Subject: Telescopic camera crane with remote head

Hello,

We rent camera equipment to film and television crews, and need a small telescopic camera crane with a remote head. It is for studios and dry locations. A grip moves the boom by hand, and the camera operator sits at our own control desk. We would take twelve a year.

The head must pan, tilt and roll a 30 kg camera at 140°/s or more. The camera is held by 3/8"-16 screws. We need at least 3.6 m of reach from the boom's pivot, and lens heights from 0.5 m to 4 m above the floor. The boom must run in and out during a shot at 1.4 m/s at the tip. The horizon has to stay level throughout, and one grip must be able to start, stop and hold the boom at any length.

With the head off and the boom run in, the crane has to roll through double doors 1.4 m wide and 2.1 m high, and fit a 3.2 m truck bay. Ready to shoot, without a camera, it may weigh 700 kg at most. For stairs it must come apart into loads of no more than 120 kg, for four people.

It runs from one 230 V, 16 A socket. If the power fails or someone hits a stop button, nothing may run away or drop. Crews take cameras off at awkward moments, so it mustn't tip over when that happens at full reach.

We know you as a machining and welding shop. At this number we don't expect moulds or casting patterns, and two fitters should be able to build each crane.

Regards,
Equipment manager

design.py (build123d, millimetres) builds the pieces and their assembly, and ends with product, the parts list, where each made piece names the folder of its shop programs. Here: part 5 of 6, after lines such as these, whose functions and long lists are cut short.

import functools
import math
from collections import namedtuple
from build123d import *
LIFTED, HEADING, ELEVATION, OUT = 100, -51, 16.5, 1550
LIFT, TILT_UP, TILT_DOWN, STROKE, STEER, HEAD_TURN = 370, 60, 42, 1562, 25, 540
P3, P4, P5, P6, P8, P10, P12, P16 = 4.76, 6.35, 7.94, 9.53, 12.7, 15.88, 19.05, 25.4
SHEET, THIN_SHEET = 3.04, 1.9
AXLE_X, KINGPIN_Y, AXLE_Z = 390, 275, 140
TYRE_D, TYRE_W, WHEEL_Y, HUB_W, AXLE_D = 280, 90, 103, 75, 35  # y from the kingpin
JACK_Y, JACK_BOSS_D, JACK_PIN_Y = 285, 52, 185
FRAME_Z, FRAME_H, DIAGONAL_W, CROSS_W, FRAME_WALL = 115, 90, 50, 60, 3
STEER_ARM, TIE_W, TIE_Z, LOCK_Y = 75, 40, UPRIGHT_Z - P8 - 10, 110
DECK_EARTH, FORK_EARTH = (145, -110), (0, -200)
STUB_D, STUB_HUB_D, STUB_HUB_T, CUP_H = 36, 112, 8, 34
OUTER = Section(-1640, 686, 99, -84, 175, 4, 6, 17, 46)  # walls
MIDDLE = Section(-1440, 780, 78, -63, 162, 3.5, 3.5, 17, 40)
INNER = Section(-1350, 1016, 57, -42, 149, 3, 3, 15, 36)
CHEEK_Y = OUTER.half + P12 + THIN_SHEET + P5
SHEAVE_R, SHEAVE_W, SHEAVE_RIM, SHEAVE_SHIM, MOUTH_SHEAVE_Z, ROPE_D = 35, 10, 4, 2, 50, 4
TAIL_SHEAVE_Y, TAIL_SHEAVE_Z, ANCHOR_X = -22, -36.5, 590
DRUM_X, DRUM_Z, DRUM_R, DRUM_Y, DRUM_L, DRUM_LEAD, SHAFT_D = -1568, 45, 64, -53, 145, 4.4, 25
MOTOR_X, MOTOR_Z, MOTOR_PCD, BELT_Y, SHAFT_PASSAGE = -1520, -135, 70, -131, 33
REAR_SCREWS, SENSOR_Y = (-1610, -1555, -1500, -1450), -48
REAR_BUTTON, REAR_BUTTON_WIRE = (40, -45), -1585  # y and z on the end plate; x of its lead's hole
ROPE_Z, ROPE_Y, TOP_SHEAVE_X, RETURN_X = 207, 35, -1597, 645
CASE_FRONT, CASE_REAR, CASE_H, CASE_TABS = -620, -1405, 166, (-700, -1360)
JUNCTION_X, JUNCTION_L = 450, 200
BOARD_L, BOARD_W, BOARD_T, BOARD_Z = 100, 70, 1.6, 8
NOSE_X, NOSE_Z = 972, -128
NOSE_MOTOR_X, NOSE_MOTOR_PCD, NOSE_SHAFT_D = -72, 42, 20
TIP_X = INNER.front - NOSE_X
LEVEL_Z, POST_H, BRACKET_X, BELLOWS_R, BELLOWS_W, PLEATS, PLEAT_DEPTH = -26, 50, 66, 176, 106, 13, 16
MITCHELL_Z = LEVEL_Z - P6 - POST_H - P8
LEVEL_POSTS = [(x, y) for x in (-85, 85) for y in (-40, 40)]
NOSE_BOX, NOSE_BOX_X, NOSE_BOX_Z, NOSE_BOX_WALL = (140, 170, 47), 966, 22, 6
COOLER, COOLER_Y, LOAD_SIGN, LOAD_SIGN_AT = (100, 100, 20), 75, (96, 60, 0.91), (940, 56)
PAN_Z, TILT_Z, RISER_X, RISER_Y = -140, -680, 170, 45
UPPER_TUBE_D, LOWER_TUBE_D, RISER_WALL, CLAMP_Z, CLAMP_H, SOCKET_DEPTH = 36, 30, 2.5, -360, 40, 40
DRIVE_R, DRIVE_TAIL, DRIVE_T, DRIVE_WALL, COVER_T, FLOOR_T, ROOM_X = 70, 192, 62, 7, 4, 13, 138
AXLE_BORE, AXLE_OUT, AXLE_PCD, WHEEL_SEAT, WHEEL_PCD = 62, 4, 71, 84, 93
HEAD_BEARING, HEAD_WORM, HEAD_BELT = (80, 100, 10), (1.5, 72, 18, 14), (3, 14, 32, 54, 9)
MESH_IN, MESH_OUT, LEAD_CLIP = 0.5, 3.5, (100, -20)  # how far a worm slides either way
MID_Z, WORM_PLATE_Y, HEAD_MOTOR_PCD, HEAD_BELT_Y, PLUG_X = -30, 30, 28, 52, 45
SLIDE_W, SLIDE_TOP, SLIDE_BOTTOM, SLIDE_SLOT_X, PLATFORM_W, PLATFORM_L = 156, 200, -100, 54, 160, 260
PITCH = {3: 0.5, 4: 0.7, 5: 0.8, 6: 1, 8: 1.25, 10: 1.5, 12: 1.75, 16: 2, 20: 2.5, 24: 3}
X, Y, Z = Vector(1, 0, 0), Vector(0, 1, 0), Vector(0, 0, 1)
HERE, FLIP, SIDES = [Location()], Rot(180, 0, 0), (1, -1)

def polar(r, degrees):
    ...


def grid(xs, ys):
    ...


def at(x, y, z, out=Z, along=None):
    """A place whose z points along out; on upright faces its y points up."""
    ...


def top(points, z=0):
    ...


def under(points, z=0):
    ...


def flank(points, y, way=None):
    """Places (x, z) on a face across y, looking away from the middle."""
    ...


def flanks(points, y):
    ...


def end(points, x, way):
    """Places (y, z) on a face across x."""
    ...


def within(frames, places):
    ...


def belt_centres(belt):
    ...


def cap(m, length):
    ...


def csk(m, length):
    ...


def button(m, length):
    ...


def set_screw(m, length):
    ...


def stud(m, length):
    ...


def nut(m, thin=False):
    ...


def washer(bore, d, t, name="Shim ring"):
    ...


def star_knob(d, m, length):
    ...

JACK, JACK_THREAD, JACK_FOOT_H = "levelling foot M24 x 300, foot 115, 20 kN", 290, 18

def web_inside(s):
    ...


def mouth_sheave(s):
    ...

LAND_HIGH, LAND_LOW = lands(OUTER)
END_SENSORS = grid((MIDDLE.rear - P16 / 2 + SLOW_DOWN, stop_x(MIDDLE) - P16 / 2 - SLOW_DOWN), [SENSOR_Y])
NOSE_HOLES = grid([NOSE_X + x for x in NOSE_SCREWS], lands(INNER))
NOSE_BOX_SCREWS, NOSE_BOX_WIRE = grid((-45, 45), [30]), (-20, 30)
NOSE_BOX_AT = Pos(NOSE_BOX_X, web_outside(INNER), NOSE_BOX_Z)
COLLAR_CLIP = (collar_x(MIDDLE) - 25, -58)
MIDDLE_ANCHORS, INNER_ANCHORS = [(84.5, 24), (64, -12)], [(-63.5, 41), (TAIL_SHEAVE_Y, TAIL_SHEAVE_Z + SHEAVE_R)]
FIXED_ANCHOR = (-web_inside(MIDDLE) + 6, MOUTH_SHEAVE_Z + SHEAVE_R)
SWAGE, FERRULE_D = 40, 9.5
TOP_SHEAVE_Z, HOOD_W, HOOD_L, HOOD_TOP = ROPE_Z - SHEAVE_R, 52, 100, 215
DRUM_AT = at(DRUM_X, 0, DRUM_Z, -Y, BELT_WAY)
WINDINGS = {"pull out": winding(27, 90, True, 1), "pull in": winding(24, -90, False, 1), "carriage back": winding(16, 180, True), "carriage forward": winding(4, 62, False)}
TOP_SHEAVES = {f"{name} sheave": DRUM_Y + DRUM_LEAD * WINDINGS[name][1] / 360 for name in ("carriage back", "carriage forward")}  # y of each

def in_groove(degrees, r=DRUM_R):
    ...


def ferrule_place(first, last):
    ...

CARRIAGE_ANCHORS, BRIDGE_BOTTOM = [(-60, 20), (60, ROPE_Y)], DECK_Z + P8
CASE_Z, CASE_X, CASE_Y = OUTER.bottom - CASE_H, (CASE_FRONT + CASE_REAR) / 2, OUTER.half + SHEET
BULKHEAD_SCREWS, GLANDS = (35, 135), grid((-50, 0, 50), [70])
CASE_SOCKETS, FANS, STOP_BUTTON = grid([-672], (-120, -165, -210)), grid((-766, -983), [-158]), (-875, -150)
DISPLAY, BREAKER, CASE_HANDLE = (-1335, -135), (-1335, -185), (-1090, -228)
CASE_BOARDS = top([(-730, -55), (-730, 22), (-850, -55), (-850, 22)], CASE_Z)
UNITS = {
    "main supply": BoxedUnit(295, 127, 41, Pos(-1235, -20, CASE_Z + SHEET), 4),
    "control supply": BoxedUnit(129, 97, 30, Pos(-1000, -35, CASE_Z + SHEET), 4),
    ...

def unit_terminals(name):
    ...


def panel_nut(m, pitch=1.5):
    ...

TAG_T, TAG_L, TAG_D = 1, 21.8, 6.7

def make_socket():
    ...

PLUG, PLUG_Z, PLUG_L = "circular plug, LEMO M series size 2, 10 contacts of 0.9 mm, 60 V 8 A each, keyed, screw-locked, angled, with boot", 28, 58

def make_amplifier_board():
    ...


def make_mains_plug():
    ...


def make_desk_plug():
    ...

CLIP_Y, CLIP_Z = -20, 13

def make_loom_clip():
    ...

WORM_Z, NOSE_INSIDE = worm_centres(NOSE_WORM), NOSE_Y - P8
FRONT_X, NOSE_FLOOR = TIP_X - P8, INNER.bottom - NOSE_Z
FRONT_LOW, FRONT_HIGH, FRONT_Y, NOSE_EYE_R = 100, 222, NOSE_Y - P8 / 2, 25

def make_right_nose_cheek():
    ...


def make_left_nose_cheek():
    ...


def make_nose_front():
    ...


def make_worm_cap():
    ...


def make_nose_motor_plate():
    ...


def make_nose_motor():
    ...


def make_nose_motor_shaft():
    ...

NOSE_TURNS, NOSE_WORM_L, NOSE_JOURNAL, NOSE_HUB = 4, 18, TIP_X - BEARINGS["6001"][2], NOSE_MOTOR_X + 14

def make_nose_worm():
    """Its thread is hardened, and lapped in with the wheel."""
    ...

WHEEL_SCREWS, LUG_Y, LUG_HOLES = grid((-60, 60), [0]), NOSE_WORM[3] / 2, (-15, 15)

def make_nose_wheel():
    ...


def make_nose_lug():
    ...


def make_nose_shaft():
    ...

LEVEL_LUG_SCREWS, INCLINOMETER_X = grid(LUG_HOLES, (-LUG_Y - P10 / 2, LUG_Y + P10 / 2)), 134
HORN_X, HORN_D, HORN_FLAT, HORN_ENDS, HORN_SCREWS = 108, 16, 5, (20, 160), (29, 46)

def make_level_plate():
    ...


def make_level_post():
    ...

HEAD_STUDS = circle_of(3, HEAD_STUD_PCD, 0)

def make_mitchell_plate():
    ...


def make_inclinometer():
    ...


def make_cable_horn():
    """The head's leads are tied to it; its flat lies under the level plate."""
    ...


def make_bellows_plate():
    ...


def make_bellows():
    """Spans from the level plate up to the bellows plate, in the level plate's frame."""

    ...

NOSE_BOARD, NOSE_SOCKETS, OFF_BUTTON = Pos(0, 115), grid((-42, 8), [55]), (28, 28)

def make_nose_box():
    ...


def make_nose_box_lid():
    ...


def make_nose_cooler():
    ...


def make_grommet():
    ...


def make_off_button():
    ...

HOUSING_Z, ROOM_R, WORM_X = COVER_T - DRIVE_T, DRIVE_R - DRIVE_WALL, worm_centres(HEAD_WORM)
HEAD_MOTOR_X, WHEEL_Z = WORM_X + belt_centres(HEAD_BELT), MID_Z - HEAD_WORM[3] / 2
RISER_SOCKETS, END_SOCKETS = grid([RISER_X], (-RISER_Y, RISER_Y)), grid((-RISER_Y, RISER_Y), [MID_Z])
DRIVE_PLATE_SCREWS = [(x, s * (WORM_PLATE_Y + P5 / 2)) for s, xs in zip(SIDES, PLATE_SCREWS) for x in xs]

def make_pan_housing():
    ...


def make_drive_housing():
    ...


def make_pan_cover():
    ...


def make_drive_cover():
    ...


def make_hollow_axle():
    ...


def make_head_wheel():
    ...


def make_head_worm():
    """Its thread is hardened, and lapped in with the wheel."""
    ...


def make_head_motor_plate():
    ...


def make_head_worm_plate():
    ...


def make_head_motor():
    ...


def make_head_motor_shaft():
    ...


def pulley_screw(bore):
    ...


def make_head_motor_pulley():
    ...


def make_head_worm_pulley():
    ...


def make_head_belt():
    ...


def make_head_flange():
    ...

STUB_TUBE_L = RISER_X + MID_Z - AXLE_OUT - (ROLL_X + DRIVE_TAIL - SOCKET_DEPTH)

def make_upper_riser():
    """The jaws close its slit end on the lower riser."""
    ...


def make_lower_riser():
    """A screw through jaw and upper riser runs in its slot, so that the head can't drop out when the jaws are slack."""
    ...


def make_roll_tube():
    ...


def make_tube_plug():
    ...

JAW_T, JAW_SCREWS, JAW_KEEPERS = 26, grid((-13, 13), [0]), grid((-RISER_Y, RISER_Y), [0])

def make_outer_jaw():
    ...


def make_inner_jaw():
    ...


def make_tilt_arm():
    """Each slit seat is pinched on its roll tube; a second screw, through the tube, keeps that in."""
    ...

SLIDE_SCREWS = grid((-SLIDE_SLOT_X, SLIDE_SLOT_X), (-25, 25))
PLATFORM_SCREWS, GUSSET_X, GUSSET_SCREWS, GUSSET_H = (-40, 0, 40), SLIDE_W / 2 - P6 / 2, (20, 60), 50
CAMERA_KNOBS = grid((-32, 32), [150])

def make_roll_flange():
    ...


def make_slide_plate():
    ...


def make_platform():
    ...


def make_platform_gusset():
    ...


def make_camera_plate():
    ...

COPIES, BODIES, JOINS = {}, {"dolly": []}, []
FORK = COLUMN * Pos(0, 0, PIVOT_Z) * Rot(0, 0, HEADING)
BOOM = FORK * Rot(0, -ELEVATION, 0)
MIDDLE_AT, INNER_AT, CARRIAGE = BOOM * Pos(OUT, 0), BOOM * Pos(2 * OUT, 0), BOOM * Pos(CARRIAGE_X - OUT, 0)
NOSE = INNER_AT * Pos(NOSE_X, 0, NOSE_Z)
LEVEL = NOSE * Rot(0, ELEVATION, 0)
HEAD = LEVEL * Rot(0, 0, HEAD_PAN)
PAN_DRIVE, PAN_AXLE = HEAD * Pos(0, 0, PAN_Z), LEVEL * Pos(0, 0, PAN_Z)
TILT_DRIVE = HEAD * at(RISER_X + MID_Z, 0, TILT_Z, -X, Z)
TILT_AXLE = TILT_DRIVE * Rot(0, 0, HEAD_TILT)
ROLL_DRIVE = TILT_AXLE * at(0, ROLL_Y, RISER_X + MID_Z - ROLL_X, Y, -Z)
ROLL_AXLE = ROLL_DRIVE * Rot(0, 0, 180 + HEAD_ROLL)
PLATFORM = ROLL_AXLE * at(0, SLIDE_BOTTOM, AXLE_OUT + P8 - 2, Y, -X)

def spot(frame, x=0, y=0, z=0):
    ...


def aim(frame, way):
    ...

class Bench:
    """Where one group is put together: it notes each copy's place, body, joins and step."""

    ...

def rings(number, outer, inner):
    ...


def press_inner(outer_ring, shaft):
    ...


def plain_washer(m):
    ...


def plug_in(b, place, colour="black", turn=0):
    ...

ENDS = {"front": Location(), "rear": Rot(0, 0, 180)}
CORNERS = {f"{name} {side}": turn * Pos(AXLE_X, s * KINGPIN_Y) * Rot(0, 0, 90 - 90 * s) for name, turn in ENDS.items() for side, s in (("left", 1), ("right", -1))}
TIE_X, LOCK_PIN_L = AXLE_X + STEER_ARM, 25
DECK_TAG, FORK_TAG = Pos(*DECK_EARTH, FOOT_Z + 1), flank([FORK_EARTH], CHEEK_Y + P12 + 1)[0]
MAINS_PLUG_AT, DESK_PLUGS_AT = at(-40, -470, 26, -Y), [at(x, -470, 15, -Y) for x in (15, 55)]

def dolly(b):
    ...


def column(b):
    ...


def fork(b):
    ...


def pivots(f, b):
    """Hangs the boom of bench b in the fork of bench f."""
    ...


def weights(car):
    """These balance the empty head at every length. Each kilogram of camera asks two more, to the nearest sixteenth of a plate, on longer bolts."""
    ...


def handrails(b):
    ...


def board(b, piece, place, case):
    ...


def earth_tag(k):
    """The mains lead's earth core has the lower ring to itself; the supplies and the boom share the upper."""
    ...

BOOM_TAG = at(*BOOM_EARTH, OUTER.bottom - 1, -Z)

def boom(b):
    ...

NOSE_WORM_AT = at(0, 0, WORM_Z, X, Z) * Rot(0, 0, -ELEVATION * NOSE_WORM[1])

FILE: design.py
def level_frame(n):
    v = n.aside("level frame", Rot(0, ELEVATION, 0), "level")
    wheel = v.put(make_nose_wheel(), at(0, 0, 0, -Y))
    lugs = v.put(make_nose_lug(), flanks([(0, 0)], LUG_Y), travel=30)
    v.put(make_nose_shaft(), at(0, 0, 0, Y), press=[wheel, *lugs])
    plate = Pos(0, 0, LEVEL_Z)
    v.put(make_level_plate(), plate, -Z, 30)
    v.put(csk(6, 20), under(LEVEL_LUG_SCREWS, LEVEL_Z - P6))
    v.put(make_cable_horn(), at(HORN_X, 0, LEVEL_Z - P6 - HORN_FLAT, Y, Z), -Z, 30)
    v.put(csk(6, 20), top(grid([HORN_X], HORN_SCREWS), LEVEL_Z))
    v.put(csk(8, 20), under(WHEEL_SCREWS, LEVEL_Z - P6))
    v.fix(make_inclinometer(), at(INCLINOMETER_X, 0, LEVEL_Z - P6, -Z), cap(4, 20))
    v.put(make_level_post(), top(LEVEL_POSTS, MITCHELL_Z + P8), -Z)
    v.put(csk(8, 25), top(LEVEL_POSTS, LEVEL_Z))
    v.fix(make_mitchell_plate(), Pos(0, 0, MITCHELL_Z), csk(8, 30), way=-Z, travel=30)
    return v


def nose(b):
    n = Bench("nose", "inner", NOSE)
    n.take(level_frame(n), -Z)
    w, motor, front = n.aside("nose drive"), at(NOSE_MOTOR_X, 0, WORM_Z, X), at(FRONT_X, 0, 0, X)
    w.put(make_nose_motor_plate(), motor)
    w.put([(make_nose_motor(), None), (make_nose_motor_shaft(), "level worm")], motor, -X, 50)
    w.screw(make_nose_motor_plate(), motor, csk(4, 12))
    w.put(make_nose_worm(), NOSE_WORM_AT, travel=40, body="level worm")
    w.put(set_screw(5, 6), NOSE_WORM_AT * at(11, 0, NOSE_HUB + 9, X), body="level worm")
    n.take(w, Z, 60)
    for cheek_piece, place in zip((make_left_nose_cheek(), make_right_nose_cheek()), flanks([(0, 0)], NOSE_INSIDE)):
        c = n.aside("nose cheek", place)
        plate = c.put(cheek_piece)
        press_inner(c.put(rings("6003", "inner", "level"), way=-Z, press=plate), "Nose shaft-1")
        n.take(c, Plane(place).z_dir, 40)
        n.screw(cheek_piece, place, csk(5, 20))
    n.fix(make_nose_front(), front, csk(5, 25), travel=130)
    n.put(rings("6001", "inner", "level worm"), at(NOSE_JOURNAL, 0, WORM_Z, X))
    n.put(washer(5.3, 15, 1.2, "Washer"), at(TIP_X, 0, WORM_Z, X), body="level worm")
    n.put(cap(5, 12), at(TIP_X + 1.2, 0, WORM_Z, X), body="level worm")
    n.fix(make_worm_cap(), at(TIP_X, 0, WORM_Z, X), csk(4, 12))
    n.put(washer(5.3, 10, BRACKET_X - TIP_X, "Spacer ring"), end(grid((-FRONT_Y, FRONT_Y), [FRONT_LOW]), TIP_X, 1))
    bracket = n.fix(make_bellows_plate(), at(BRACKET_X, 0, 0, X), cap(5, 50))
    n.put(make_bellows(), Rot(0, ELEVATION, 0), "tied", glue=[bracket, "Level plate-1"])  # pressed onto self-adhesive hook strips
    b.take(n, X, 280)
    b.put(csk(6, 25), flanks(NOSE_HOLES, INNER.half))
    box = b.aside("nose box", NOSE_BOX_AT)
    shell = box.put(make_nose_box())
    board(box, make_amplifier_board(), NOSE_BOARD, shell)
    box.put(make_socket(), under(NOSE_SOCKETS))
    box.put(panel_nut(16), top(NOSE_SOCKETS, 4), travel=50)
    box.put(make_grommet(), flank([NOSE_BOX_WIRE], NOSE_BOX_WALL), press=shell)  # it snaps in
    b.take(box, Y, 40)
    b.put(cap(5, 12), within([NOSE_BOX_AT], flank(NOSE_BOX_SCREWS, NOSE_BOX_WALL)))
    b.put(make_off_button(), within([NOSE_BOX_AT], end([OFF_BUTTON], NOSE_BOX[0] / 2, 1)))
    closed = NOSE_BOX_AT * Pos(0, 0, NOSE_BOX[2])
    lid = b.aside("nose box lid", closed)
    lid.put(make_nose_cooler(), Pos(0, COOLER_Y, SHEET))
    lid.fix(make_nose_box_lid(), Location(), button(4, 8), way=-Z, travel=20)
    b.take(lid, Z, 20)
    b.screw(make_nose_box_lid(), closed, csk(3, 8))
    for place in within([NOSE_BOX_AT], under(NOSE_SOCKETS)):
        plug_in(b, place, turn=-90)


PAN_CLIP_LIFT = 22
HEAD_WORM_AT, HEAD_BELT_AT = at(WORM_X, 0, MID_Z, Y, X), at(HEAD_MOTOR_X, HEAD_BELT_Y, MID_Z, Y, -X)


def head_drive(name, frame, axle_frame, body, axle_body, housing, cover, colour):
    d, worm, motor = Bench(f"{name} drive", body, frame), f"{name} worm", f"{name} motor"
    case = d.put(housing)
    upper = d.put(rings("61816", body, axle_body), Pos(0, 0, -2 - HEAD_BEARING[2]), -Z, 70, press=case)
    a = Bench("hollow axle", axle_body, axle_frame)
    axle = a.put(make_hollow_axle())
    a.fix(make_head_wheel(), Pos(0, 0, WHEEL_Z), cap(4, 20), way=-Z, travel=40)
    d.take(a, -Z, 80)
    w, plate, face = d.aside("worm and motor"), at(0, WORM_PLATE_Y + P5, 0, -Y), at(HEAD_MOTOR_X, WORM_PLATE_Y, MID_Z, Y)
    near, far = [at(WORM_X, s * (WORM_PLATE_Y + 5.5), MID_Z, -Y * s) for s in SIDES]
    first = w.put(rings("F608", body, worm), near, press=w.put(make_head_motor_plate(), plate))
    w.put([(make_head_motor(), None), (make_head_motor_shaft(), motor)], face, -Y, 50)
    w.screw(make_head_motor_plate(), plate, csk(3, 12))
    screw = w.put(make_head_worm(), HEAD_WORM_AT, -Y, 50, worm)
    p = w.aside("worm plate")
    second = p.put(rings("F608", body, worm), far, press=p.put(make_head_worm_plate(), at(0, -WORM_PLATE_Y, 0, -Y)))
    w.take(p, -Y, 30)
    for pulley, x, bore, on in ((make_head_motor_pulley(), 0, 6, motor), (make_head_worm_pulley(), belt_centres(HEAD_BELT), 8, worm)):
        w.put(pulley, HEAD_BELT_AT * Pos(x, 0), body=on)
        w.put(set_screw(3, 4), HEAD_BELT_AT * Pos(x, 0) * pulley_screw(bore) * Pos(0, 0, -0.5), body=on)
    w.put(make_head_belt(), HEAD_BELT_AT, "wound")  # endless, slid on together with its pulleys
    d.take(w, [X * 4.5, Z * -70])
    d.put(washer(4.3, 9, 0.8, "Washer"), top(DRIVE_PLATE_SCREWS))
    d.put(button(4, 20), top(DRIVE_PLATE_SCREWS, 0.8))
    lower = d.put(rings("61816", body, axle_body), Pos(0, 0, 2 - DRIVE_T), -Z, 30)
    d.fix(cover, Location(), csk(3, 10), way=-Z, travel=30, press=lower)
    for ring, shaft in ((upper, axle), (lower, axle), (first, screw), (second, screw)):
        press_inner(ring, shaft)
    socket = at(PLUG_X, -DRIVE_R, MID_Z, -Y)
    d.put(make_socket(), socket)
    plug_in(d, socket, colour)
    return d


def lead_clip(d, turn=0, lifted=0):
    """The fixing point of the leads on a drive's cover."""
    place = at(*LEAD_CLIP, -DRIVE_T, -Z, Vector(polar(1, turn)))
    if lifted:
        d.put(washer(5.3, 10, lifted, "Spacer ring"), place)
    d.fix(make_loom_clip(), place * Pos(0, 0, lifted), button(5, 30 if lifted else 6))


def camera_cradle(d):
    b = Bench("camera cradle", "head roll", ROLL_AXLE)
    b.steps = d.steps
    b.fix(make_roll_flange(), Pos(0, 0, AXLE_OUT), csk(5, 25), travel=30)
    c, slide = b.aside("camera platform"), Pos(0, 0, AXLE_OUT + P8)
    c.put(make_slide_plate(), slide)
    p = Bench("platform", "head roll", PLATFORM)
    p.steps = c.steps
    p.fix(make_platform(), Location(), csk(6, 25), way=-Z, travel=30)
    p.put(make_platform_gusset(), [at(s * (GUSSET_X - 0.8), 2 + P8, 0, X) for s in SIDES], Z, 320)
    p.screw(make_platform(), Location(), csk(4, 20))
    c.screw(make_slide_plate(), slide, csk(4, 20))
    p.put(make_camera_plate(), Pos(0, CAMERA_KNOBS[0][1]), travel=30)
    p.put(plain_washer(8), under(CAMERA_KNOBS, -P8))
    p.put(star_knob(32, 8, 20), under(CAMERA_KNOBS, -P8 - 1.6))
    b.take(c, Z, 40)
    b.put(plain_washer(8), within([slide], top(SLIDE_SCREWS, P8)))
    b.put(cap(8, 25), within([slide], top(SLIDE_SCREWS, P8 + 1.6)))


def head(b):
    """The tubes are bonded into their housings with epoxy, which leaves no play; a cross screw keeps each in besides."""
    roll = head_drive("head roll", ROLL_DRIVE, ROLL_AXLE, "head tilt", "head roll", make_drive_housing(), make_drive_cover(), "green")
    sockets = [at(DRIVE_TAIL - SOCKET_DEPTH, y, z, X, Y) for y, z in END_SOCKETS]
    tubes = roll.put(make_roll_tube(), sockets, travel=60, glue="Drive housing-1")
    for place, tube in zip(sockets, tubes):
        roll.put(make_tube_plug(), place * Pos(0, 0, STUB_TUBE_L), press=tube)
    lead_clip(roll, -50)
    roll.screw(make_drive_housing(), Location(), csk(6, 55))
    camera_cradle(roll)
    tilt = head_drive("head tilt", TILT_DRIVE, TILT_AXLE, "head pan", "head tilt", make_drive_housing(), make_drive_cover(), "red")
    lower = tilt.put(make_lower_riser(), sockets, travel=60, glue="Drive housing-2")
    lead_clip(tilt)
    tilt.screw(make_drive_housing(), Location(), csk(6, 55))
    arm = Bench("tilt arm", "head tilt", TILT_AXLE)
    arm.steps = tilt.steps
    arm.fix(make_tilt_arm(), Pos(0, 0, AXLE_OUT), csk(5, 30), travel=30, clamp=tubes)
    arm.take(roll, Z, 40)
    arm.screw(make_tilt_arm(), Pos(0, 0, AXLE_OUT), cap(6, 50))
    pan = head_drive("head pan", PAN_DRIVE, PAN_AXLE, "head pan", "level", make_pan_housing(), make_pan_cover(), "blue")
    upper = pan.put(make_upper_riser(), under(RISER_SOCKETS, HOUSING_Z + SOCKET_DEPTH), travel=60, glue="Pan housing-1")
    lead_clip(pan, lifted=PAN_CLIP_LIFT)
    pan.screw(make_pan_housing(), Location(), cap(6, 50))
    pan.take(tilt, -Z, 130)
    JOINS.extend([outside, inside, "clamp"] for outside, inside in zip(upper, lower))
    jaws = Pos(RISER_X, 0, CLAMP_Z - PAN_Z)
    pan.put(make_inner_jaw(), jaws * Rot(0, 0, 180), -X, 40, clamp=upper)
    pan.put(button(6, 16), within([jaws], end(JAW_KEEPERS, -JAW_T, -1)))
    pan.fix(make_outer_jaw(), jaws, cap(8, 50), way=X, travel=40, clamp=upper)
    mount = Bench("head mount", "level", PAN_AXLE)
    mount.steps, face = pan.steps, AXLE_OUT + P8
    mount.fix(make_head_flange(), Pos(0, 0, AXLE_OUT), csk(5, 25), travel=30)
    mount.put(stud(10, 65), top(HEAD_STUDS, AXLE_OUT + 65))
    mount.put(nut(10), top(HEAD_STUDS, face), travel=70)
    mount.put(nut(10), top(HEAD_STUDS, MITCHELL_Z - PAN_Z - 8.4), travel=50)
    b.take(pan, -Z, 50)
    b.put(nut(10), top(HEAD_STUDS, MITCHELL_Z + P8), [Z * 20])


def crane():
    """Puts the whole crane together, and gives the order of it."""
    floor = Bench("crane", "dolly", Location())
    at_fork, at_boom, at_tip, at_level = Bench("fork", "fork", FORK), Bench("boom", "boom", BOOM), Bench("tip", "inner", INNER_AT), Bench("level", "level", LEVEL)
    at_fork.steps = at_tip.steps = at_level.steps = floor.steps
    dolly(floor)
    column(floor)
    fork(at_fork)
    car = boom(at_boom)
    at_fork.take(at_boom, Z, 330)
    at_boom.steps = car.steps = floor.steps
    pivots(at_fork, at_boom)
    nose(at_tip)
    head(at_level)
    weights(car)
    handrails(at_boom)
    floor.put(make_mains_plug(), MAINS_PLUG_AT, Z)
    floor.put(make_desk_plug(), DESK_PLUGS_AT, Z)
    return floor.steps


def copies(name):
    return [place * piece for place, piece in COPIES[name]]


# ======== Joints and drives


def hinge(name, on, moves, frame, axis=Z, **more):
    return {"name": name, "type": "hinge", "on": on, "moves": moves, "at": spot(frame), "axis": aim(frame, axis), **more}


def slide(name, on, moves, frame, axis, **more):
    return {**hinge(name, on, moves, frame, axis, **more), "type": "slide"}


def screw(name, on, moves, frame, pitch, **more):
    return {**hinge(name, on, moves, frame, **more), "type": "screw", "pitch": pitch}


def jacks():
    """Screwed up, they leave the dolly on its tyres."""
    turns, joints, stops = [0, (AXLE_Z - JACK_BOSS_D / 2 - JACK_FOOT_H) * 360 / PITCH[24]], [], []
    for k, (corner, place) in enumerate(CORNERS.items(), 1):
        joints.append(screw(f"{corner} jack", f"{corner} knuckle", f"{corner} jack", place * Pos(0, JACK_Y, AXLE_Z), PITCH[24], range=turns))
        stops.append({"joint": f"{corner} jack", "at": turns[1], "between": [f"Jack foot-{k}", f"Jack boss-{k}"]})
    return joints, stops


def steering():
    joints, loops, stops = [], [], []
    for k, (name, turn) in enumerate(ENDS.items(), 1):
        left, right, bar = f"{name} left knuckle", f"{name} right knuckle", f"{name} tie bar"
        lock, pin, degrees = f"{name} lock pin", f"Star knob M10x{LOCK_PIN_L}-{k}", 360 / PITCH[10]
        joints += [
            screw(lock, "dolly", lock, turn * Pos(TIE_X, LOCK_Y, FRAME_Z), PITCH[10], range=[0, LOCK_PIN_L * degrees], comes_out=True),
            hinge(f"{name} steering", "dolly", left, CORNERS[f"{name} left"] * Pos(0, 0, AXLE_Z), range=[-STEER, STEER], holds_by=[pin, f"Tie bar-{k}"], after={lock: P8 * degrees}),
            hinge(f"{name} right kingpin", "dolly", right, CORNERS[f"{name} right"] * Pos(0, 0, AXLE_Z)),
            hinge(bar, left, bar, turn * Pos(TIE_X, KINGPIN_Y, TIE_Z + P6 / 2)),
        ]
        loops.append({"between": [bar, right], "at": spot(turn, TIE_X, -KINGPIN_Y, TIE_Z + P6 / 2), "axis": [0, 0, 1]})
        stops += [{"joint": f"{name} steering", "at": s * STEER, "between": [f"Tie bar-{k}", f"Steering stop-{k}"]} for s in SIDES]
        stops.append({"joint": lock, "at": 0, "between": [pin, f"Steering lug-{k}"]})
    joints += [hinge(f"{corner} wheel", f"{corner} knuckle", f"{corner} wheel", place * Pos(0, WHEEL_Y, AXLE_Z), Y) for corner, place in CORNERS.items()]
    return joints, loops, stops


HEAD_AXES = (("head roll", ROLL_DRIVE, "head tilt", 1), ("head tilt", TILT_DRIVE, "head pan", 1), ("head pan", PAN_DRIVE, "level", -1))


def head_axes():
    """Belt 32:14 and worm 72:1, at the 32 % of a worm that locks itself. The absolute encoders keep the count of turns without power.

    With the boom steeply up, the controller narrows the pan so that the housing keeps off it: from 40 degrees run in, from 55 run out.
    """
    joints, couples, drives = [], [], []
    for k, (name, frame, on, sense) in enumerate(HEAD_AXES, 1):
        case = on if sense > 0 else name
        joints += [
            hinge(name, on, name, frame, range=[-HEAD_TURN, HEAD_TURN]),
            hinge(f"{name} worm", case, f"{name} worm", frame * HEAD_WORM_AT),
            hinge(f"{name} motor", case, f"{name} motor", frame * HEAD_BELT_AT),
        ]
        couples += [
            {"follows": f"{name} worm", "drive": name, "ratio": -sense * HEAD_WORM[1], "between": [f"Head worm-{k}", f"Head wheel-{k}"]},
            {"follows": f"{name} motor", "drive": f"{name} worm", "between": [f"Head motor pulley-{k}", f"Head worm pulley-{k}"], "belt": f"Head belt-{k}"},
        ]
        drives.append({"joint": name, "by": [f"Head motor-{k}", f"Head motor shaft-{k}"], "rated": 20, "peak": 50, "speed": 164})
    return joints, couples, drives


TILT_RANGE, REACH_RANGE, LIFT_RANGE = [-TILT_DOWN - ELEVATION, TILT_UP - ELEVATION], [-OUT, STROKE - OUT], [-LIFTED, LIFT - LIFTED]


# ======== Ropes and cables


def on(body, frame, *points):
    """Corners (x, y, z) of a cable's way, with the radius of the bend if it has its own."""
    return [(body, Vector(spot(frame, *p[:3])), p[3] if len(p) > 3 else None) for p in points]


def leave(body, place, straight=20):
    return on(body, place, (0, 0, 0), (0, 0, straight))


def arrive(body, place, straight=20):
    return leave(body, place, straight)[::-1]


def cable(d, finish, corners, radius=None):
    """Straight runs joined by bends, each as wide as its radius and its neighbours allow."""
    ways = [(b[1] - a[1]).normalized() for a, b in zip(corners, corners[1:])]
    runs = [(b[1] - a[1]).length for a, b in zip(corners, corners[1:])]
    wanted = [0] + [(r or radius or 6 * d) * math.tan(math.radians(u.get_angle(v)) / 2) for (_, _, r), u, v in zip(corners[1:], ways, ways[1:])] + [0]
    share = [min(1, (run - 1) / (a + b + 1e-9)) for run, a, b in zip(runs, wanted, wanted[1:])]
    through = [(corners[0][0], corners[0][1], ways[0])]
    for k, (body, p, _) in enumerate(corners[1:-1], 1):
        u, v, back = ways[k - 1], ways[k], wanted[k] * min(share[k - 1], share[k])
        turn = math.radians(u.get_angle(v))
        middle = [(body, p + (v - u).normalized() * back * math.tan(turn / 4), (u + v).normalized())] if turn > 0.9 else []
        through += [(body, p - u * back, u), *middle, (body, p + v * back, v)] if back > 0.5 else [(body, p, u)]
    through.append((corners[-1][0], corners[-1][1], ways[-1]))
    return {"d": d, "finish": finish, "through": [[body, [round(c, 2) for c in p], [round(c, 4) for c in way]] for body, p, way in through]}


FLEX = "black rubber"


def half_turn(x, z, y, way, r=SHEAVE_R):
    """Corners of a rope that comes in over a sheave and leaves under it; way is the side that it wraps."""
    return [(x + way * r, y, z + r + 0.5, r), (x + way * r, y, z - r - 0.5, r)]


def wound(name):
    """Corners of a rope from its ferrule, round the drum, to where it leaves the groove."""
    first, last = WINDINGS[name]
    count = math.ceil(abs(last - first) / 45)
    step = (last - first) / count
    turns = [(*in_groove(first + (k + 0.5) * step, (DRUM_R + 0.3) / math.cos(math.radians(step / 2))), DRUM_R) for k in range(count)]
    clear_of_it = in_groove(last + math.copysign(13, step), (DRUM_R + 0.3) / math.cos(math.radians(13)))
    return on("drum", BOOM * DRUM_AT * Pos(0, 0, -DRUM_Y), (*ferrule_place(first, last).position,), (*in_groove(first), 4 * ROPE_D), *turns, (*clear_of_it, 4 * ROPE_D))


def ropes():
    """4 mm, 7 x 19 with a steel core, grade 1960: 11 kN, against 1.7 kN with the heaviest camera at the steepest tilt."""
    outer_x, middle_x, tail_x = mouth_sheave(OUTER)[0], mouth_sheave(MIDDLE)[0], MIDDLE.rear - P16 - 13
    outer_y, middle_y, low = web_inside(OUTER) - 6, FIXED_ANCHOR[0], MOUTH_SHEAVE_Z - SHEAVE_R - 0.5
    (ay, az), (by, bz), (cy, cz), (dy, dz) = *MIDDLE_ANCHORS, *INNER_ANCHORS
    rear, over, bend = TOP_SHEAVE_X - SHEAVE_R, ROPE_Z, SHEAVE_R
    (back, back_y), (forward, forward_y) = TOP_SHEAVES.items()
    (rear_x, rear_y), (front_x, front_y) = CARRIAGE_ANCHORS
    runs = (
        wound("pull out") + on("boom", BOOM, *half_turn(outer_x, MOUTH_SHEAVE_Z, outer_y, 1)) + on("middle", MIDDLE_AT, (MIDDLE.rear + 300, outer_y, low, 300), (MIDDLE.rear + 60, ay, az, 300), (MIDDLE.rear + SWAGE, ay, az)),
        wound("pull in") + on("middle", MIDDLE_AT, (MIDDLE.rear - P16 - SWAGE, by, bz)),
        on("boom", BOOM, (OUTER.rear + SWAGE, *FIXED_ANCHOR)) + on("middle", MIDDLE_AT, *half_turn(middle_x, MOUTH_SHEAVE_Z, middle_y, 1)) + on("inner", INNER_AT, (INNER.rear + 400, middle_y, low, 300), (INNER.rear + 60, cy, cz, 300), (INNER.rear + SWAGE, cy, cz)),
        on("inner", INNER_AT, (INNER.rear - P16 - SWAGE, dy, dz)) + on("middle", MIDDLE_AT, *half_turn(tail_x, TAIL_SHEAVE_Z, dy, -1)) + on("boom", BOOM, (ANCHOR_X - 12 - SWAGE, dy, OUTER.bottom + OUTER.wall + 8)),
        wound("carriage back") + on(back, BOOM, (rear - 0.3, back_y, TOP_SHEAVE_Z - 25, bend), (rear - 0.3, back_y, over + 0.3, bend)) + on("carriage", CARRIAGE, (rear_x - 12 - SWAGE, rear_y, over)),
        wound("carriage forward") + on(forward, BOOM, (rear + 19, forward_y, TOP_SHEAVE_Z - 33, bend), (rear - 0.5, forward_y, TOP_SHEAVE_Z - 17, bend), (rear, forward_y, over + 1, bend)) + on("boom", BOOM, *[(RETURN_X + SHEAVE_R, s * (ROPE_Y + 0.5), over, bend) for s in (-1, 1)]) + on("carriage", CARRIAGE, (front_x + 12 + SWAGE, front_y, over)),
    )
    return [cable(ROPE_D, "steel", corners) for corners in runs]


def terminal(name, k):
    return BOOM * UNITS[name].place * Pos(*unit_terminals(name)[k], UNITS[name].height / 2 + 3)


BOARD_PLUGS = {"supply": (-42, 0), "motor": (42, 0), "signal": (0, -27), "sensor": (24, -27), "service": (-24, -20)}
POLE_PITCH = 5


def board_plug(place, which):
    """On the plug's first pole; the others follow along -y."""
    return place * Pos(*BOARD_PLUGS[which], BOARD_Z + BOARD_T) * Rot(0, 0, {"supply": 0, "motor": 180}.get(which, 90))


def wire(d, colour, start, stop, *via, straight=24):
    """A wire in the electronics unit."""
    return cable(d, f"{colour} plastic", leave("boom", start, straight) + on("boom", BOOM, *via) + arrive("boom", stop, straight))


def pair(d, colour, start, stop, *via, straight=24):
    """A wire and its black return, side by side."""
    beside = start * Pos(0, -POLE_PITCH), stop * Pos(0, -POLE_PITCH), *[(x, y - POLE_PITCH, z) for x, y, z in via]
    return [wire(d, colour, start, stop, *via, straight=straight), wire(d, "black", *beside, straight=straight + d)]


def twin(d, way, radius):
    """A motor's or switch's two leads; way gives the corners of pole 0 and of pole 1."""
    return [cable(d, f"{colour} plastic", way(pole), radius) for pole, colour in enumerate(("red", "black"))]


def barrel(tag, frame=BOOM):
    return frame * tag * at(TAG_L, 0, TAG_D / 2, X)


GLAND_Z = CASE_Z + GLANDS[0][1]


def behind(point, depth, aside=0):
    """The back of a piece in the unit's left wall."""
    return BOOM * at(point[0] + aside, CASE_Y - depth, point[1], -Y)


def unit_wiring():
    boards = [BOOM * place for place in CASE_BOARDS]
    watchdog, out = boards[3], CASE_REAR - 28
    wires = [
        wire(7, "grey", behind(BREAKER, 40, 3), terminal("main supply", 3), (-1290, 30, -175), straight=50),
        wire(5, "grey", terminal("main supply", 2), terminal("control supply", 3), straight=34),
        wire(3, "green", barrel(earth_tag(1)), terminal("main supply", 3), (-1275, 66, -180), straight=36),
        wire(3, "green", barrel(earth_tag(1)), terminal("control supply", 3), (-1290, 60, -165), (-1000, 20, -165), straight=44),
        wire(3.5, "green", barrel(earth_tag(1)), barrel(BOOM_TAG), (-1295, 50, -160), straight=44),
        wire(5, "red", terminal("contactor", 2), terminal("fuses", 0), straight=50),
        wire(6, "red", terminal("main supply", 0), terminal("contactor", 0), (-1150, -60, -190), (-1150, -10, -170), straight=50),
        wire(6, "black", terminal("main supply", 1), terminal("servo drive", 0), (-1180, -5, -185), straight=44),
        wire(6, "red", terminal("contactor", 1), terminal("servo drive", 1), straight=44),
        *pair(3, "blue", terminal("control supply", 1), board_plug(watchdog, "supply"), straight=30),
        wire(3, "blue", board_plug(watchdog, "motor"), behind(STOP_BUTTON, 44, 4)),
        wire(3, "black", terminal("contactor", 3) * Pos(0, -3), terminal("control supply", 0), (-1020, -10, -170), straight=48),
        *pair(3, "blue", terminal("control supply", 1), behind(DISPLAY, 20), (-1000, 30, -150), straight=36),
        wire(4, "grey", board_plug(watchdog, "signal"), terminal("servo drive", 3), (-950, 0, -110), (-1280, 0, -107), straight=40),
        *[lead for fan in FANS for lead in pair(3, "blue", terminal("control supply", 2), behind(fan, 28, 39), straight=30)],
    ]
    wires += [
        wire(3, "red", terminal("fuses", 4), behind(CASE_SOCKETS[0], 11, 4), straight=30),
        wire(3, "black", terminal("main supply", 1), behind(CASE_SOCKETS[0], 11, -4), (-1020, -10, -175), straight=44),
        wire(3, "grey", board_plug(watchdog, "signal"), behind(CASE_SOCKETS[0], 11), straight=40),
    ]
    for k, (place, socket) in enumerate(zip(boards, CASE_SOCKETS), 1):
        wires += [
            wire(3, "red", terminal("fuses", k), board_plug(place, "supply"), straight=26),
            wire(3, "grey", board_plug(place, "sensor"), behind(socket, 11), straight=26),
            wire(4, "black", terminal("main supply", 1), board_plug(place, "supply") * Pos(0, -POLE_PITCH), (-1020, -16, -158), straight=44),
            *pair(3, "red", board_plug(place, "motor"), behind(socket, 11), straight=20),
            wire(3, "grey", board_plug(watchdog, "signal"), board_plug(place, "signal"), straight=30),
        ]
    y, z = REAR_BUTTON
    for start, aside in ((behind(STOP_BUTTON, 44, -4), 1.4), (terminal("contactor", 3), -1.4)):
        way = [(-1200, 25 + aside, -150), (-1360, 50 + aside, GLAND_Z), (out - 16, 50 + aside, GLAND_Z), (out - 40, 85 + aside, -210), (REAR_BUTTON_WIRE, 85 + aside, -210), (REAR_BUTTON_WIRE, y + aside, -140), (REAR_BUTTON_WIRE, y + aside, z), (OUTER.rear - P6 + 44, y + aside, z)]
        wires.append(cable(2.5, "blue plastic", leave("boom", start, 40) + on("boom", BOOM, *way), 12))
    to_brake = on("boom", BOOM, (-1170, -25, -150), (-1365, -50, GLAND_Z), (out - 16, -50, GLAND_Z), (out - 40, -30, -236), (MOTOR_X, 62, -236), (MOTOR_X, 62, MOTOR_Z - 41))
    drive, sensors = leave("boom", terminal("servo drive", 2), 30), [BOOM * at(x, y, OUTER.bottom - 26, -Z) for x, y in END_SENSORS]
    return wires + [
        cable(8, "orange plastic", drive + on("boom", BOOM, (-1345, 0, GLAND_Z), (out - 16, 0, GLAND_Z), (out - 40, 20, -222), (MOTOR_X, 40, -222), (MOTOR_X, 40, MOTOR_Z - 41)), 26),
        cable(5, FLEX, leave("boom", terminal("contactor", 3), 36) + to_brake, 20),
        cable(4, FLEX, leave("boom", terminal("servo drive", 2), 60) + on("boom", BOOM, (END_SENSORS[0][0], -18, -165)) + arrive("boom", sensors[0], 55), 13),
        cable(3.5, FLEX, drive + on("boom", BOOM, (-1250, 10, -120), (-780, 10, -120), (-680, 52, GLAND_Z), (-570, 52, GLAND_Z), (-500, 0, -100), (END_SENSORS[1][0] - 70, 0, -100), (END_SENSORS[1][0] - 40, SENSOR_Y, -135)) + arrive("boom", sensors[1], 25)),
        cable(4, FLEX, leave("fork", FORK * at(0, CHEEK_Y + P12 + 28, -STUB_HUB_D / 2 + 16, -Z), 90) + on("fork", FORK, (-200, 165, -330)) + on("boom", BOOM, (-520, 48, GLAND_Z), (-690, 48, GLAND_Z)) + arrive("boom", board_plug(watchdog, "sensor"), 50), 50),
    ]

def floor_leads():
    def down(k, plug):
        fork = on("fork", FORK, (-130, 110 + 12 * k, -350), (-20, 150 + 12 * k, -430))
        return fork + on("dolly", Location(), (105 + 12 * k, 80, 930), (140 + 12 * k, -10, 600), (70 + 12 * k, -160, 330)) + on("dolly", plug, (0, 0, -170), (0, 0, 0))

    front = lambda y: on("boom", BOOM, (-690, y, GLAND_Z), (-500, y, GLAND_Z))
    junction = JUNCTION_X - JUNCTION_L / 2
    out_of_unit, at_fork = on("boom", BOOM, (-800, -10, -175)) + front(-50), barrel(FORK_TAG, FORK)
    mains = out_of_unit + down(0, MAINS_PLUG_AT)
    return [
        cable(3.5, "green plastic", leave("boom", barrel(earth_tag(1)), 36) + on("boom", BOOM, (-1280, 20, -160), (-1120, 6, -170)) + out_of_unit + on("fork", FORK, (-170, 150, -260)) + arrive("fork", at_fork, 80), 30),
        cable(3.5, "green plastic", leave("fork", at_fork, 120) + down(3, MAINS_PLUG_AT)[:4] + on("dolly", Location(), (195, DECK_EARTH[1], 300)) + arrive("dolly", barrel(DECK_TAG, Location()), 28), 30),
        cable(9, FLEX, leave("boom", behind(BREAKER, 40, -3), 45) + on("boom", BOOM, (-1200, 10, -175)) + mains, 90),
        cable(3.5, "green plastic", leave("boom", barrel(earth_tag(0)), 60) + on("boom", BOOM, (-1130, 60, -200), (-1120, 6, -175)) + mains, 90),  # the lead's earth core
        cable(7, FLEX, leave("boom", board_plug(BOOM * CASE_BOARDS[3], "signal"), 60) + front(0) + down(1, DESK_PLUGS_AT[0]), 90),
        cable(7, FLEX, leave("boom", terminal("terminals", 1), 70) + on("boom", BOOM, (junction + 90, 0, GLAND_Z + 22), (junction + 50, 0, GLAND_Z), (junction - 110, 0, GLAND_Z)) + on("fork", FORK, (170, 120, -300)) + down(2, DESK_PLUGS_AT[1])[1:], 90),
    ]


LOOM_D, LOOM_BEND, LOOM_Y, LOOM_Z = 20, 900, OUTER.half + CLIP_Z, LAND_HIGH + CLIP_Y
LOOM_START, LOOM_END = (-500, LOOM_Y, LOOM_Z), (820, 110, -40)


def boot_end(socket, turn=0):
    return socket * Rot(0, 0, turn) * at(PLUG_L, 0, PLUG_Z, X)


def loom():
    proud, (clip_x, clip_z), clip_y = OUTER.half + P12 + 12, COLLAR_CLIP, MIDDLE.half + P10 + CLIP_Z
    fixed = [LOOM_START, (-245, LOOM_Y, LOOM_Z), (-185, proud, LOOM_Z), (185, proud, LOOM_Z), (250, LOOM_Y, LOOM_Z), (545, LOOM_Y, LOOM_Z), (610, proud, LOOM_Z), (760, proud, LOOM_Z)]
    through_clip = [(clip_x - 900, clip_y + 10, 40), (clip_x - 120, clip_y, clip_z + CLIP_Y), (clip_x + 90, clip_y, clip_z + CLIP_Y)]
    hanging = [(-60, 110, -115), (330, 110, -140), (650, 110, -70), LOOM_END]
    sleeve_way = on("boom", BOOM, *fixed) + on("middle", MIDDLE_AT, *through_clip) + on("inner", INNER_AT, *hanging)
    joining = on("boom", BOOM, (LOOM_START[0] - 50, LOOM_Y, LOOM_Z), LOOM_START)
    leads = [cable(7, FLEX, leave("boom", boot_end(BOOM * place, 180), 40 + 12 * k) + joining) for k, place in enumerate(flank(CASE_SOCKETS, CASE_Y))]
    junction = JUNCTION_X - JUNCTION_L / 2
    video = leave("boom", terminal("terminals", 2), 50) + on("boom", BOOM, (junction + 40, 50, GLAND_Z), (junction - 60, 50, GLAND_Z), (junction - 60, 125, GLAND_Z + 30), (junction - 40, LOOM_Y, 30), (junction + 20, LOOM_Y, LOOM_Z))
    video += [(body, p, LOOM_BEND) for body, p, _ in sleeve_way[5:]]
    box, (first, second) = INNER_AT * NOSE_BOX_AT, within([INNER_AT * NOSE_BOX_AT], under(NOSE_SOCKETS))
    inside = box * NOSE_BOARD

    def to_motor(lead):
        """Leads 0 and 1 drive the motor, lead 2 is its encoder's."""
        x, z = [c + aside for c, aside in zip(NOSE_BOX_WIRE, polar(1.7, 120 * lead + 60))]
        rear, motor_z = -150 - 8 * lead, WORM_Z + NOSE_Z - NOSE_BOX_Z
        start = board_plug(inside, "sensor") if lead == 2 else board_plug(inside, "motor") * Pos(0, -POLE_PITCH * lead)
        return leave("inner", start, z - BOARD_Z - BOARD_T) + on("inner", box, (x, 50, z), (x, -9.5, z), (rear + 15, -9.5, z), (rear, -9.5, motor_z), (rear, -27, motor_z))

    def to_button(pole):
        start = leave("inner", board_plug(inside, "service") * Pos(-5, -2.5 * pole), 16 + 4 * pole)
        return start + arrive("inner", box * at(NOSE_BOX[0] / 2 - 24, *OFF_BUTTON, -X) * Pos(0, POLE_PITCH * (0.5 - pole)))

    return [
        cable(LOOM_D, FLEX, sleeve_way, LOOM_BEND),
        *leads,
        cable(6, "red plastic", video),
        cable(7, FLEX, on("inner", INNER_AT, LOOM_END, (860, 130, -32), (870, 230, -10)) + arrive("inner", boot_end(first, -90), 60)),
        cable(5, FLEX, leave("inner", boot_end(second, -90), 40) + on("level", LEVEL, (INCLINOMETER_X + 6, 150, -10), (INCLINOMETER_X, 80, LEVEL_Z - P6 - 6), (INCLINOMETER_X, 24, LEVEL_Z - P6 - 6))),
        *twin(2.5, to_motor, 8),
        cable(2.5, "grey plastic", to_motor(2), 8),
        cable(3, "black plastic", leave("inner", first * Pos(0, 0, -11) * FLIP, 20) + arrive("inner", second * Pos(0, 0, -11) * FLIP, 20)),
        *[cable(3, "black plastic", leave("inner", board_plug(inside, which), 26) + arrive("inner", socket * Pos(0, 0, -11) * FLIP, 24)) for which, socket in (("supply", first), ("signal", second))],
        *twin(2, to_button, 10),
    ]


def head_leads():
    def from_loom(u, v):
        level = on("inner", INNER_AT, LOOM_END, (880, 110 + u, -30 + v)) + on("level", LEVEL, (u, 95, -62 + v), (u, v, -62 + v), (u, v, PAN_Z))
        clipped = [(LEAD_CLIP[0] + x, v / 2, PAN_Z - DRIVE_T - PAN_CLIP_LIFT - CLIP_Z - u / 2) for x in (-30, 30)]
        return level + on("head pan", HEAD, (u, v, -245 - u), *clipped, (215, v, -268 - u))

    def to_tilt(u, v):
        clipped = [(RISER_X + MID_Z + DRIVE_T + CLIP_Z, v / 2, TILT_Z + LEAD_CLIP[0] + z) for z in (35, -22)]
        hanging = on("head pan", HEAD, (300 + u, v, -360), *clipped, (285 + u, v, TILT_Z + 20), (240, v, TILT_Z - u))
        return from_loom(u, v) + hanging + on("head tilt", TILT_AXLE, (-u, v, AXLE_OUT + P12 + 35))

    plugs = [frame * at(PLUG_X, -DRIVE_R, MID_Z, -Y) for frame in (PAN_DRIVE, TILT_DRIVE, ROLL_DRIVE)]
    roll = lambda *points: on("head tilt", ROLL_DRIVE, *points)
    face = -DRIVE_T - 10
    coil = [(160, -95, -20), (185, -95, face), (66, 45, face), (25, 120, face - 20), (-70, 150, face - 30), (-150, 70, face - 30), (-95, -10, face - 30), (0, 0, face - 50), (0, 0, -DRIVE_T)]
    leads = [
        cable(6, FLEX, from_loom(-7, -7) + on("head pan", HEAD, (262, -40, -265), (240, -98, -200)) + arrive("head pan", boot_end(plugs[0]), 100), 50),
        cable(6, FLEX, from_loom(-7, 7) + on("head pan", HEAD, (280, -10, -360), (240, -60, -520), (205, -98, -485)) + arrive("head pan", boot_end(plugs[1]), 75), 50),
        cable(6, FLEX, to_tilt(7, 7) + roll((165, -90, 80), (165, -98, MID_Z + 30)) + arrive("head tilt", boot_end(plugs[2]), 50), 50),
        cable(6, "red plastic", to_tilt(7, -7) + roll((150, -90, 80), *coil) + on("head roll", ROLL_AXLE, (0, 0, 60), (0, SLIDE_BOTTOM + P6 + 30, 110), (0, SLIDE_BOTTOM + P6, 110)), 60),
    ]
    for (name, frame, body, sense) in HEAD_AXES:
        way = lambda pole: on(body if sense > 0 else name, frame * Pos(0, 0, MID_Z + 3 * (pole - 1)), (PLUG_X, 11 - DRIVE_R, 0), (PLUG_X, -47, 0), (HEAD_MOTOR_X - 19, -47, 0))
        leads += [*twin(2.5, way, 10), cable(2.5, "grey plastic", way(2), 10)]
    return leads


if __name__ == "__main__":
    order = crane()
    assembly = Compound(
        children=[
            *copies("Deck"),  # Deck
            *copies("Diagonal tube"),  # Diagonal tube
            *copies("Cross tube"),  # Cross tube
            *copies("Kingpin block"),  # Kingpin block
            *copies("Steering lug"),  # Steering lug
            *copies("Steering stop"),  # Steering stop
            *copies("Tray"),  # Tray
            *copies("Push bar socket"),  # Push bar socket
            *copies("Belly plate"),  # Belly plate
            *copies("Dolly post"),  # Dolly post
            *copies("Box shell"),  # Box shell
            *copies("Box end"),  # Box end
            *copies("Bow handle 340"),  # Bow handle 340
            *copies("Cap screw M6x20"),  # Cap screw M6x20
            *copies("Lock nut M6"),  # Lock nut M6
            *copies("Box divider"),  # Box divider
            *copies("Flat weight"),  # Flat weight
            *copies("Sixteenth weight"),  # Sixteenth weight
            *copies("Eighth weight"),  # Eighth weight
            *copies("Serrated washer 4.3x8x1"),  # Serrated washer 4.3x8x1
            *copies("Earth tag M4"),  # Earth tag M4
            *copies("Button screw M4x10"),  # Button screw M4x10
            *copies("Flanged bush"),  # Flanged bush
            *copies("Upright"),  # Upright
            *copies("Stub axle"),  # Stub axle
            *copies("Top arm"),  # Top arm
            *copies("Countersunk screw M10x30"),  # Countersunk screw M10x30
            *copies("Steering arm"),  # Steering arm
            *copies("Cap screw M10x30"),  # Cap screw M10x30
            *copies("Rim"),  # Rim
            *copies("Tyre"),  # Tyre
            *copies("Jack boss"),  # Jack boss
            *copies("Jack screw"),  # Jack screw
            *copies("Jack foot"),  # Jack foot
            *copies("Spring pin 8x50"),  # Spring pin 8x50
            *copies("Kingpin"),  # Kingpin
            *copies("Lock nut M16"),  # Lock nut M16
            *copies("Eye bolt"),  # Eye bolt
            *copies("Tie bar"),  # Tie bar
            *copies("Tie pin"),  # Tie pin
            *copies("Star knob M10x25"),  # Star knob M10x25
            *copies("Ring weight"),  # Ring weight
            *copies("Column foot"),  # Column foot
            *copies("Column tube"),  # Column tube
            *copies("Gusset"),  # Gusset
            *copies("Lower locking ring"),  # Lower locking ring
            *copies("Strap ring"),  # Strap ring
            *copies("Upper locking ring"),  # Upper locking ring
            *copies("Lock pad"),  # Lock pad
            *copies("Spindle"),  # Spindle
            *copies("Spindle nut"),  # Spindle nut
            *copies("Column plug"),  # Column plug
            *copies("Buffer plate"),  # Buffer plate
            *copies("Inner column"),  # Inner column
            *copies("Column cap"),  # Column cap
            *copies("Pan post"),  # Pan post
            *copies("Washer 13x44x4"),  # Washer 13x44x4
            *copies("Hexagon bolt M12x30"),  # Hexagon bolt M12x30
            *copies("Countersunk screw M6x16"),  # Countersunk screw M6x16
            *copies("Thrust bearing shaft washer"),  # Thrust bearing shaft washer
            *copies("Thrust bearing housing washer"),  # Thrust bearing housing washer
            *copies("Key screw"),  # Key screw
            *copies("Tipped screw M6x30"),  # Tipped screw M6x30
            *copies("Lift gear"),  # Lift gear
            *copies("Spring pin 6x36"),  # Spring pin 6x36
            *copies("Stub block"),  # Stub block
            *copies("Cap screw M6x55"),  # Cap screw M6x55
            *copies("Drive stub"),  # Drive stub
            *copies("Stud M12x45"),  # Stud M12x45
            *copies("Washer 13x24x2.5"),  # Washer 13x24x2.5
            *copies("Nut M12"),  # Nut M12
            *copies("Taper bearing 32008 outer ring"),  # Taper bearing 32008 outer ring
            *copies("Taper bearing 32008 inner ring"),  # Taper bearing 32008 inner ring
            *copies("Pan hub"),  # Pan hub
            *copies("Taper bearing 32005 outer ring"),  # Taper bearing 32005 outer ring
            *copies("Taper bearing 32005 inner ring"),  # Taper bearing 32005 inner ring
            *copies("Pan nut"),  # Pan nut
            *copies("Pan lining"),  # Pan lining
            *copies("Pan pad"),  # Pan pad
            *copies("Fork base"),  # Fork base
            *copies("Foot block"),  # Foot block
            *copies("Cap screw M8x40"),  # Cap screw M8x40
            *copies("Cap screw M10x40"),  # Cap screw M10x40
            *copies("Pan lever"),  # Pan lever
            *copies("Left cheek"),  # Left cheek
            *copies("Hexagon bolt M12x40"),  # Hexagon bolt M12x40
            *copies("Countersunk screw M8x35"),  # Countersunk screw M8x35
            *copies("Right cheek"),  # Right cheek
            *copies("Brake sector"),  # Brake sector
            *copies("Countersunk screw M8x25"),  # Countersunk screw M8x25
            *copies("Spring pin 12x26"),  # Spring pin 12x26
            *copies("Inner section"),  # Inner section
            *copies("Track"),  # Track
            *copies("Spring pin 4x5"),  # Spring pin 4x5
            *copies("Stop pin"),  # Stop pin
            *copies("Washer 6.4x12x1.6"),  # Washer 6.4x12x1.6
            *copies("Inner shield"),  # Inner shield
            *copies("Button screw M4x6"),  # Button screw M4x6
            *copies("Load sign"),  # Load sign
            *copies("Button screw M3x6"),  # Button screw M3x6
            *copies("Clinch nut"),  # Clinch nut
            *copies("Inner tail plate"),  # Inner tail plate
            *copies("Cam follower 26"),  # Cam follower 26
            *copies("Eccentric cam follower 26"),  # Eccentric cam follower 26
            *copies("Eccentric cam follower 16"),  # Eccentric cam follower 16
            *copies("Tipped screw M5x6"),  # Tipped screw M5x6
            *copies("Tipped screw M5x10"),  # Tipped screw M5x10
            *copies("Rope anchor"),  # Rope anchor
            *copies("Thin nut M8"),  # Thin nut M8
            *copies("Nut M8"),  # Nut M8
            *copies("Middle section"),  # Middle section
            *copies("Middle shield"),  # Middle shield
            *copies("Stop bar"),  # Stop bar
            *copies("Stop buffer"),  # Stop buffer
            *copies("Button screw M8x16"),  # Button screw M8x16
            *copies("Sheave"),  # Sheave
            *copies("Bearing 16006"),  # Bearing 16006
            *copies("Sheave nut"),  # Sheave nut
            *copies("Shim ring 10x36x2"),  # Shim ring 10x36x2
            *copies("Shim ring 10x16x2"),  # Shim ring 10x16x2
            *copies("Middle roller axle"),  # Middle roller axle
            *copies("Load roller"),  # Load roller
            *copies("Roller spacer"),  # Roller spacer
            *copies("Middle top roller"),  # Middle top roller
            *copies("Left middle collar"),  # Left middle collar
            *copies("Side roller block"),  # Side roller block
            *copies("Countersunk screw M4x30"),  # Countersunk screw M4x30
            *copies("Tyred cam follower 16"),  # Tyred cam follower 16
            *copies("Countersunk screw M5x25"),  # Countersunk screw M5x25
            *copies("Right middle collar"),  # Right middle collar
            *copies("Button screw M10x25"),  # Button screw M10x25
            *copies("Loom clip"),  # Loom clip
            *copies("Button screw M5x12"),  # Button screw M5x12
            *copies("Middle tail plate"),  # Middle tail plate
            *copies("Tail sheave block"),  # Tail sheave block
            *copies("Sheave hub"),  # Sheave hub
            *copies("Cap screw M6x40"),  # Cap screw M6x40
            *copies("Outer section"),  # Outer section
            *copies("Short shield"),  # Short shield
            *copies("Long shield"),  # Long shield
            *copies("Anchor block"),  # Anchor block
            *copies("Cap screw M5x14"),  # Cap screw M5x14
            *copies("Outer roller axle"),  # Outer roller axle
            *copies("Outer top roller"),  # Outer top roller
            *copies("Left outer collar"),  # Left outer collar
            *copies("Right outer collar"),  # Right outer collar
            *copies("Grommet"),  # Grommet
            *copies("End sensor"),  # End sensor
            *copies("Panel nut M12"),  # Panel nut M12
            *copies("Carriage rail"),  # Carriage rail
            *copies("Countersunk screw M5x12"),  # Countersunk screw M5x12
            *copies("Carriage deck"),  # Carriage deck
            *copies("Guide post"),  # Guide post
            *copies("Countersunk screw M6x25"),  # Countersunk screw M6x25
            *copies("Cam follower 16"),  # Cam follower 16
            *copies("Carriage bar"),  # Carriage bar
            *copies("Weight sign"),  # Weight sign
            *copies("Cap screw M6x8"),  # Cap screw M6x8
            *copies("Rope drum"),  # Rope drum
            *copies("Rope ferrule"),  # Rope ferrule
            *copies("Drum shaft"),  # Drum shaft
            *copies("Key 8x7x40"),  # Key 8x7x40
            *copies("Drum spacer"),  # Drum spacer
            *copies("Left rear plate"),  # Left rear plate
            *copies("Bearing 6005 outer ring"),  # Bearing 6005 outer ring
            *copies("Bearing 6005 inner ring"),  # Bearing 6005 inner ring
            *copies("Countersunk screw M6x30"),  # Countersunk screw M6x30
            *copies("Right rear plate"),  # Right rear plate
            *copies("Telescope motor"),  # Telescope motor
            *copies("Telescope motor shaft"),  # Telescope motor shaft
            *copies("Spacer ring 25x31x8.5"),  # Spacer ring 25x31x8.5
            *copies("Key 8x7x22"),  # Key 8x7x22
            *copies("Drum pulley"),  # Drum pulley
            *copies("Washer 8.4x32x3"),  # Washer 8.4x32x3
            *copies("Cap screw M8x20"),  # Cap screw M8x20
            *copies("Motor pulley"),  # Motor pulley
            *copies("Washer 6.4x26x3"),  # Washer 6.4x26x3
            *copies("Cap screw M6x16"),  # Cap screw M6x16
            *copies("Motor belt"),  # Motor belt
            *copies("Belt eccentric"),  # Belt eccentric
            *copies("Belt idler"),  # Belt idler
            *copies("Washer 6.4x22x2"),  # Washer 6.4x22x2
            *copies("Belt cover"),  # Belt cover
            *copies("Button screw M5x16"),  # Button screw M5x16
            *copies("End plate"),  # End plate
            *copies("Top sheave block"),  # Top sheave block
            *copies("Sliding shaft"),  # Sliding shaft
            *copies("Sliding sheave"),  # Sliding sheave
            *copies("Needle bearing"),  # Needle bearing
            *copies("Washer 6.4x30x1.5"),  # Washer 6.4x30x1.5
            *copies("Button screw M6x12"),  # Button screw M6x12
            *copies("Stop button"),  # Stop button
            *copies("Panel nut M22"),  # Panel nut M22
            *copies("Cap screw M8x25"),  # Cap screw M8x25
            *copies("Sheave hood"),  # Sheave hood
            *copies("Button screw M5x10"),  # Button screw M5x10
            *copies("Return plate"),  # Return plate
            *copies("Countersunk screw M10x25"),  # Countersunk screw M10x25
            *copies("Cradle plate"),  # Cradle plate
            *copies("Electronics case"),  # Electronics case
            *copies("Electronics panel"),  # Electronics panel
            *copies("Standoff"),  # Standoff
            *copies("Amplifier board"),  # Amplifier board
            *copies("Cap screw M3x6"),  # Cap screw M3x6
            *copies("Watchdog board"),  # Watchdog board
            *copies("Main supply"),  # Main supply
            *copies("Button screw M4x8"),  # Button screw M4x8
            *copies("Control supply"),  # Control supply
            *copies("Servo drive"),  # Servo drive
            *copies("Contactor"),  # Contactor
            *copies("Fuse block"),  # Fuse block
            *copies("Button screw M5x25"),  # Button screw M5x25
            *copies("Serrated washer 5.3x10x1"),  # Serrated washer 5.3x10x1
            *copies("Nut M5"),  # Nut M5
            *copies("Earth tag M5"),  # Earth tag M5
            *copies("Lock nut M5"),  # Lock nut M5
            *copies("Fan"),  # Fan
            *copies("Button screw M4x12"),  # Button screw M4x12
            *copies("Breaker"),  # Breaker
            *copies("Panel nut M16"),  # Panel nut M16
            *copies("Socket"),  # Socket
            *copies("Display"),  # Display
            *copies("Gland bulkhead"),  # Gland bulkhead
            *copies("Gland"),  # Gland
            *copies("Junction case"),  # Junction case
            *copies("Junction panel"),  # Junction panel
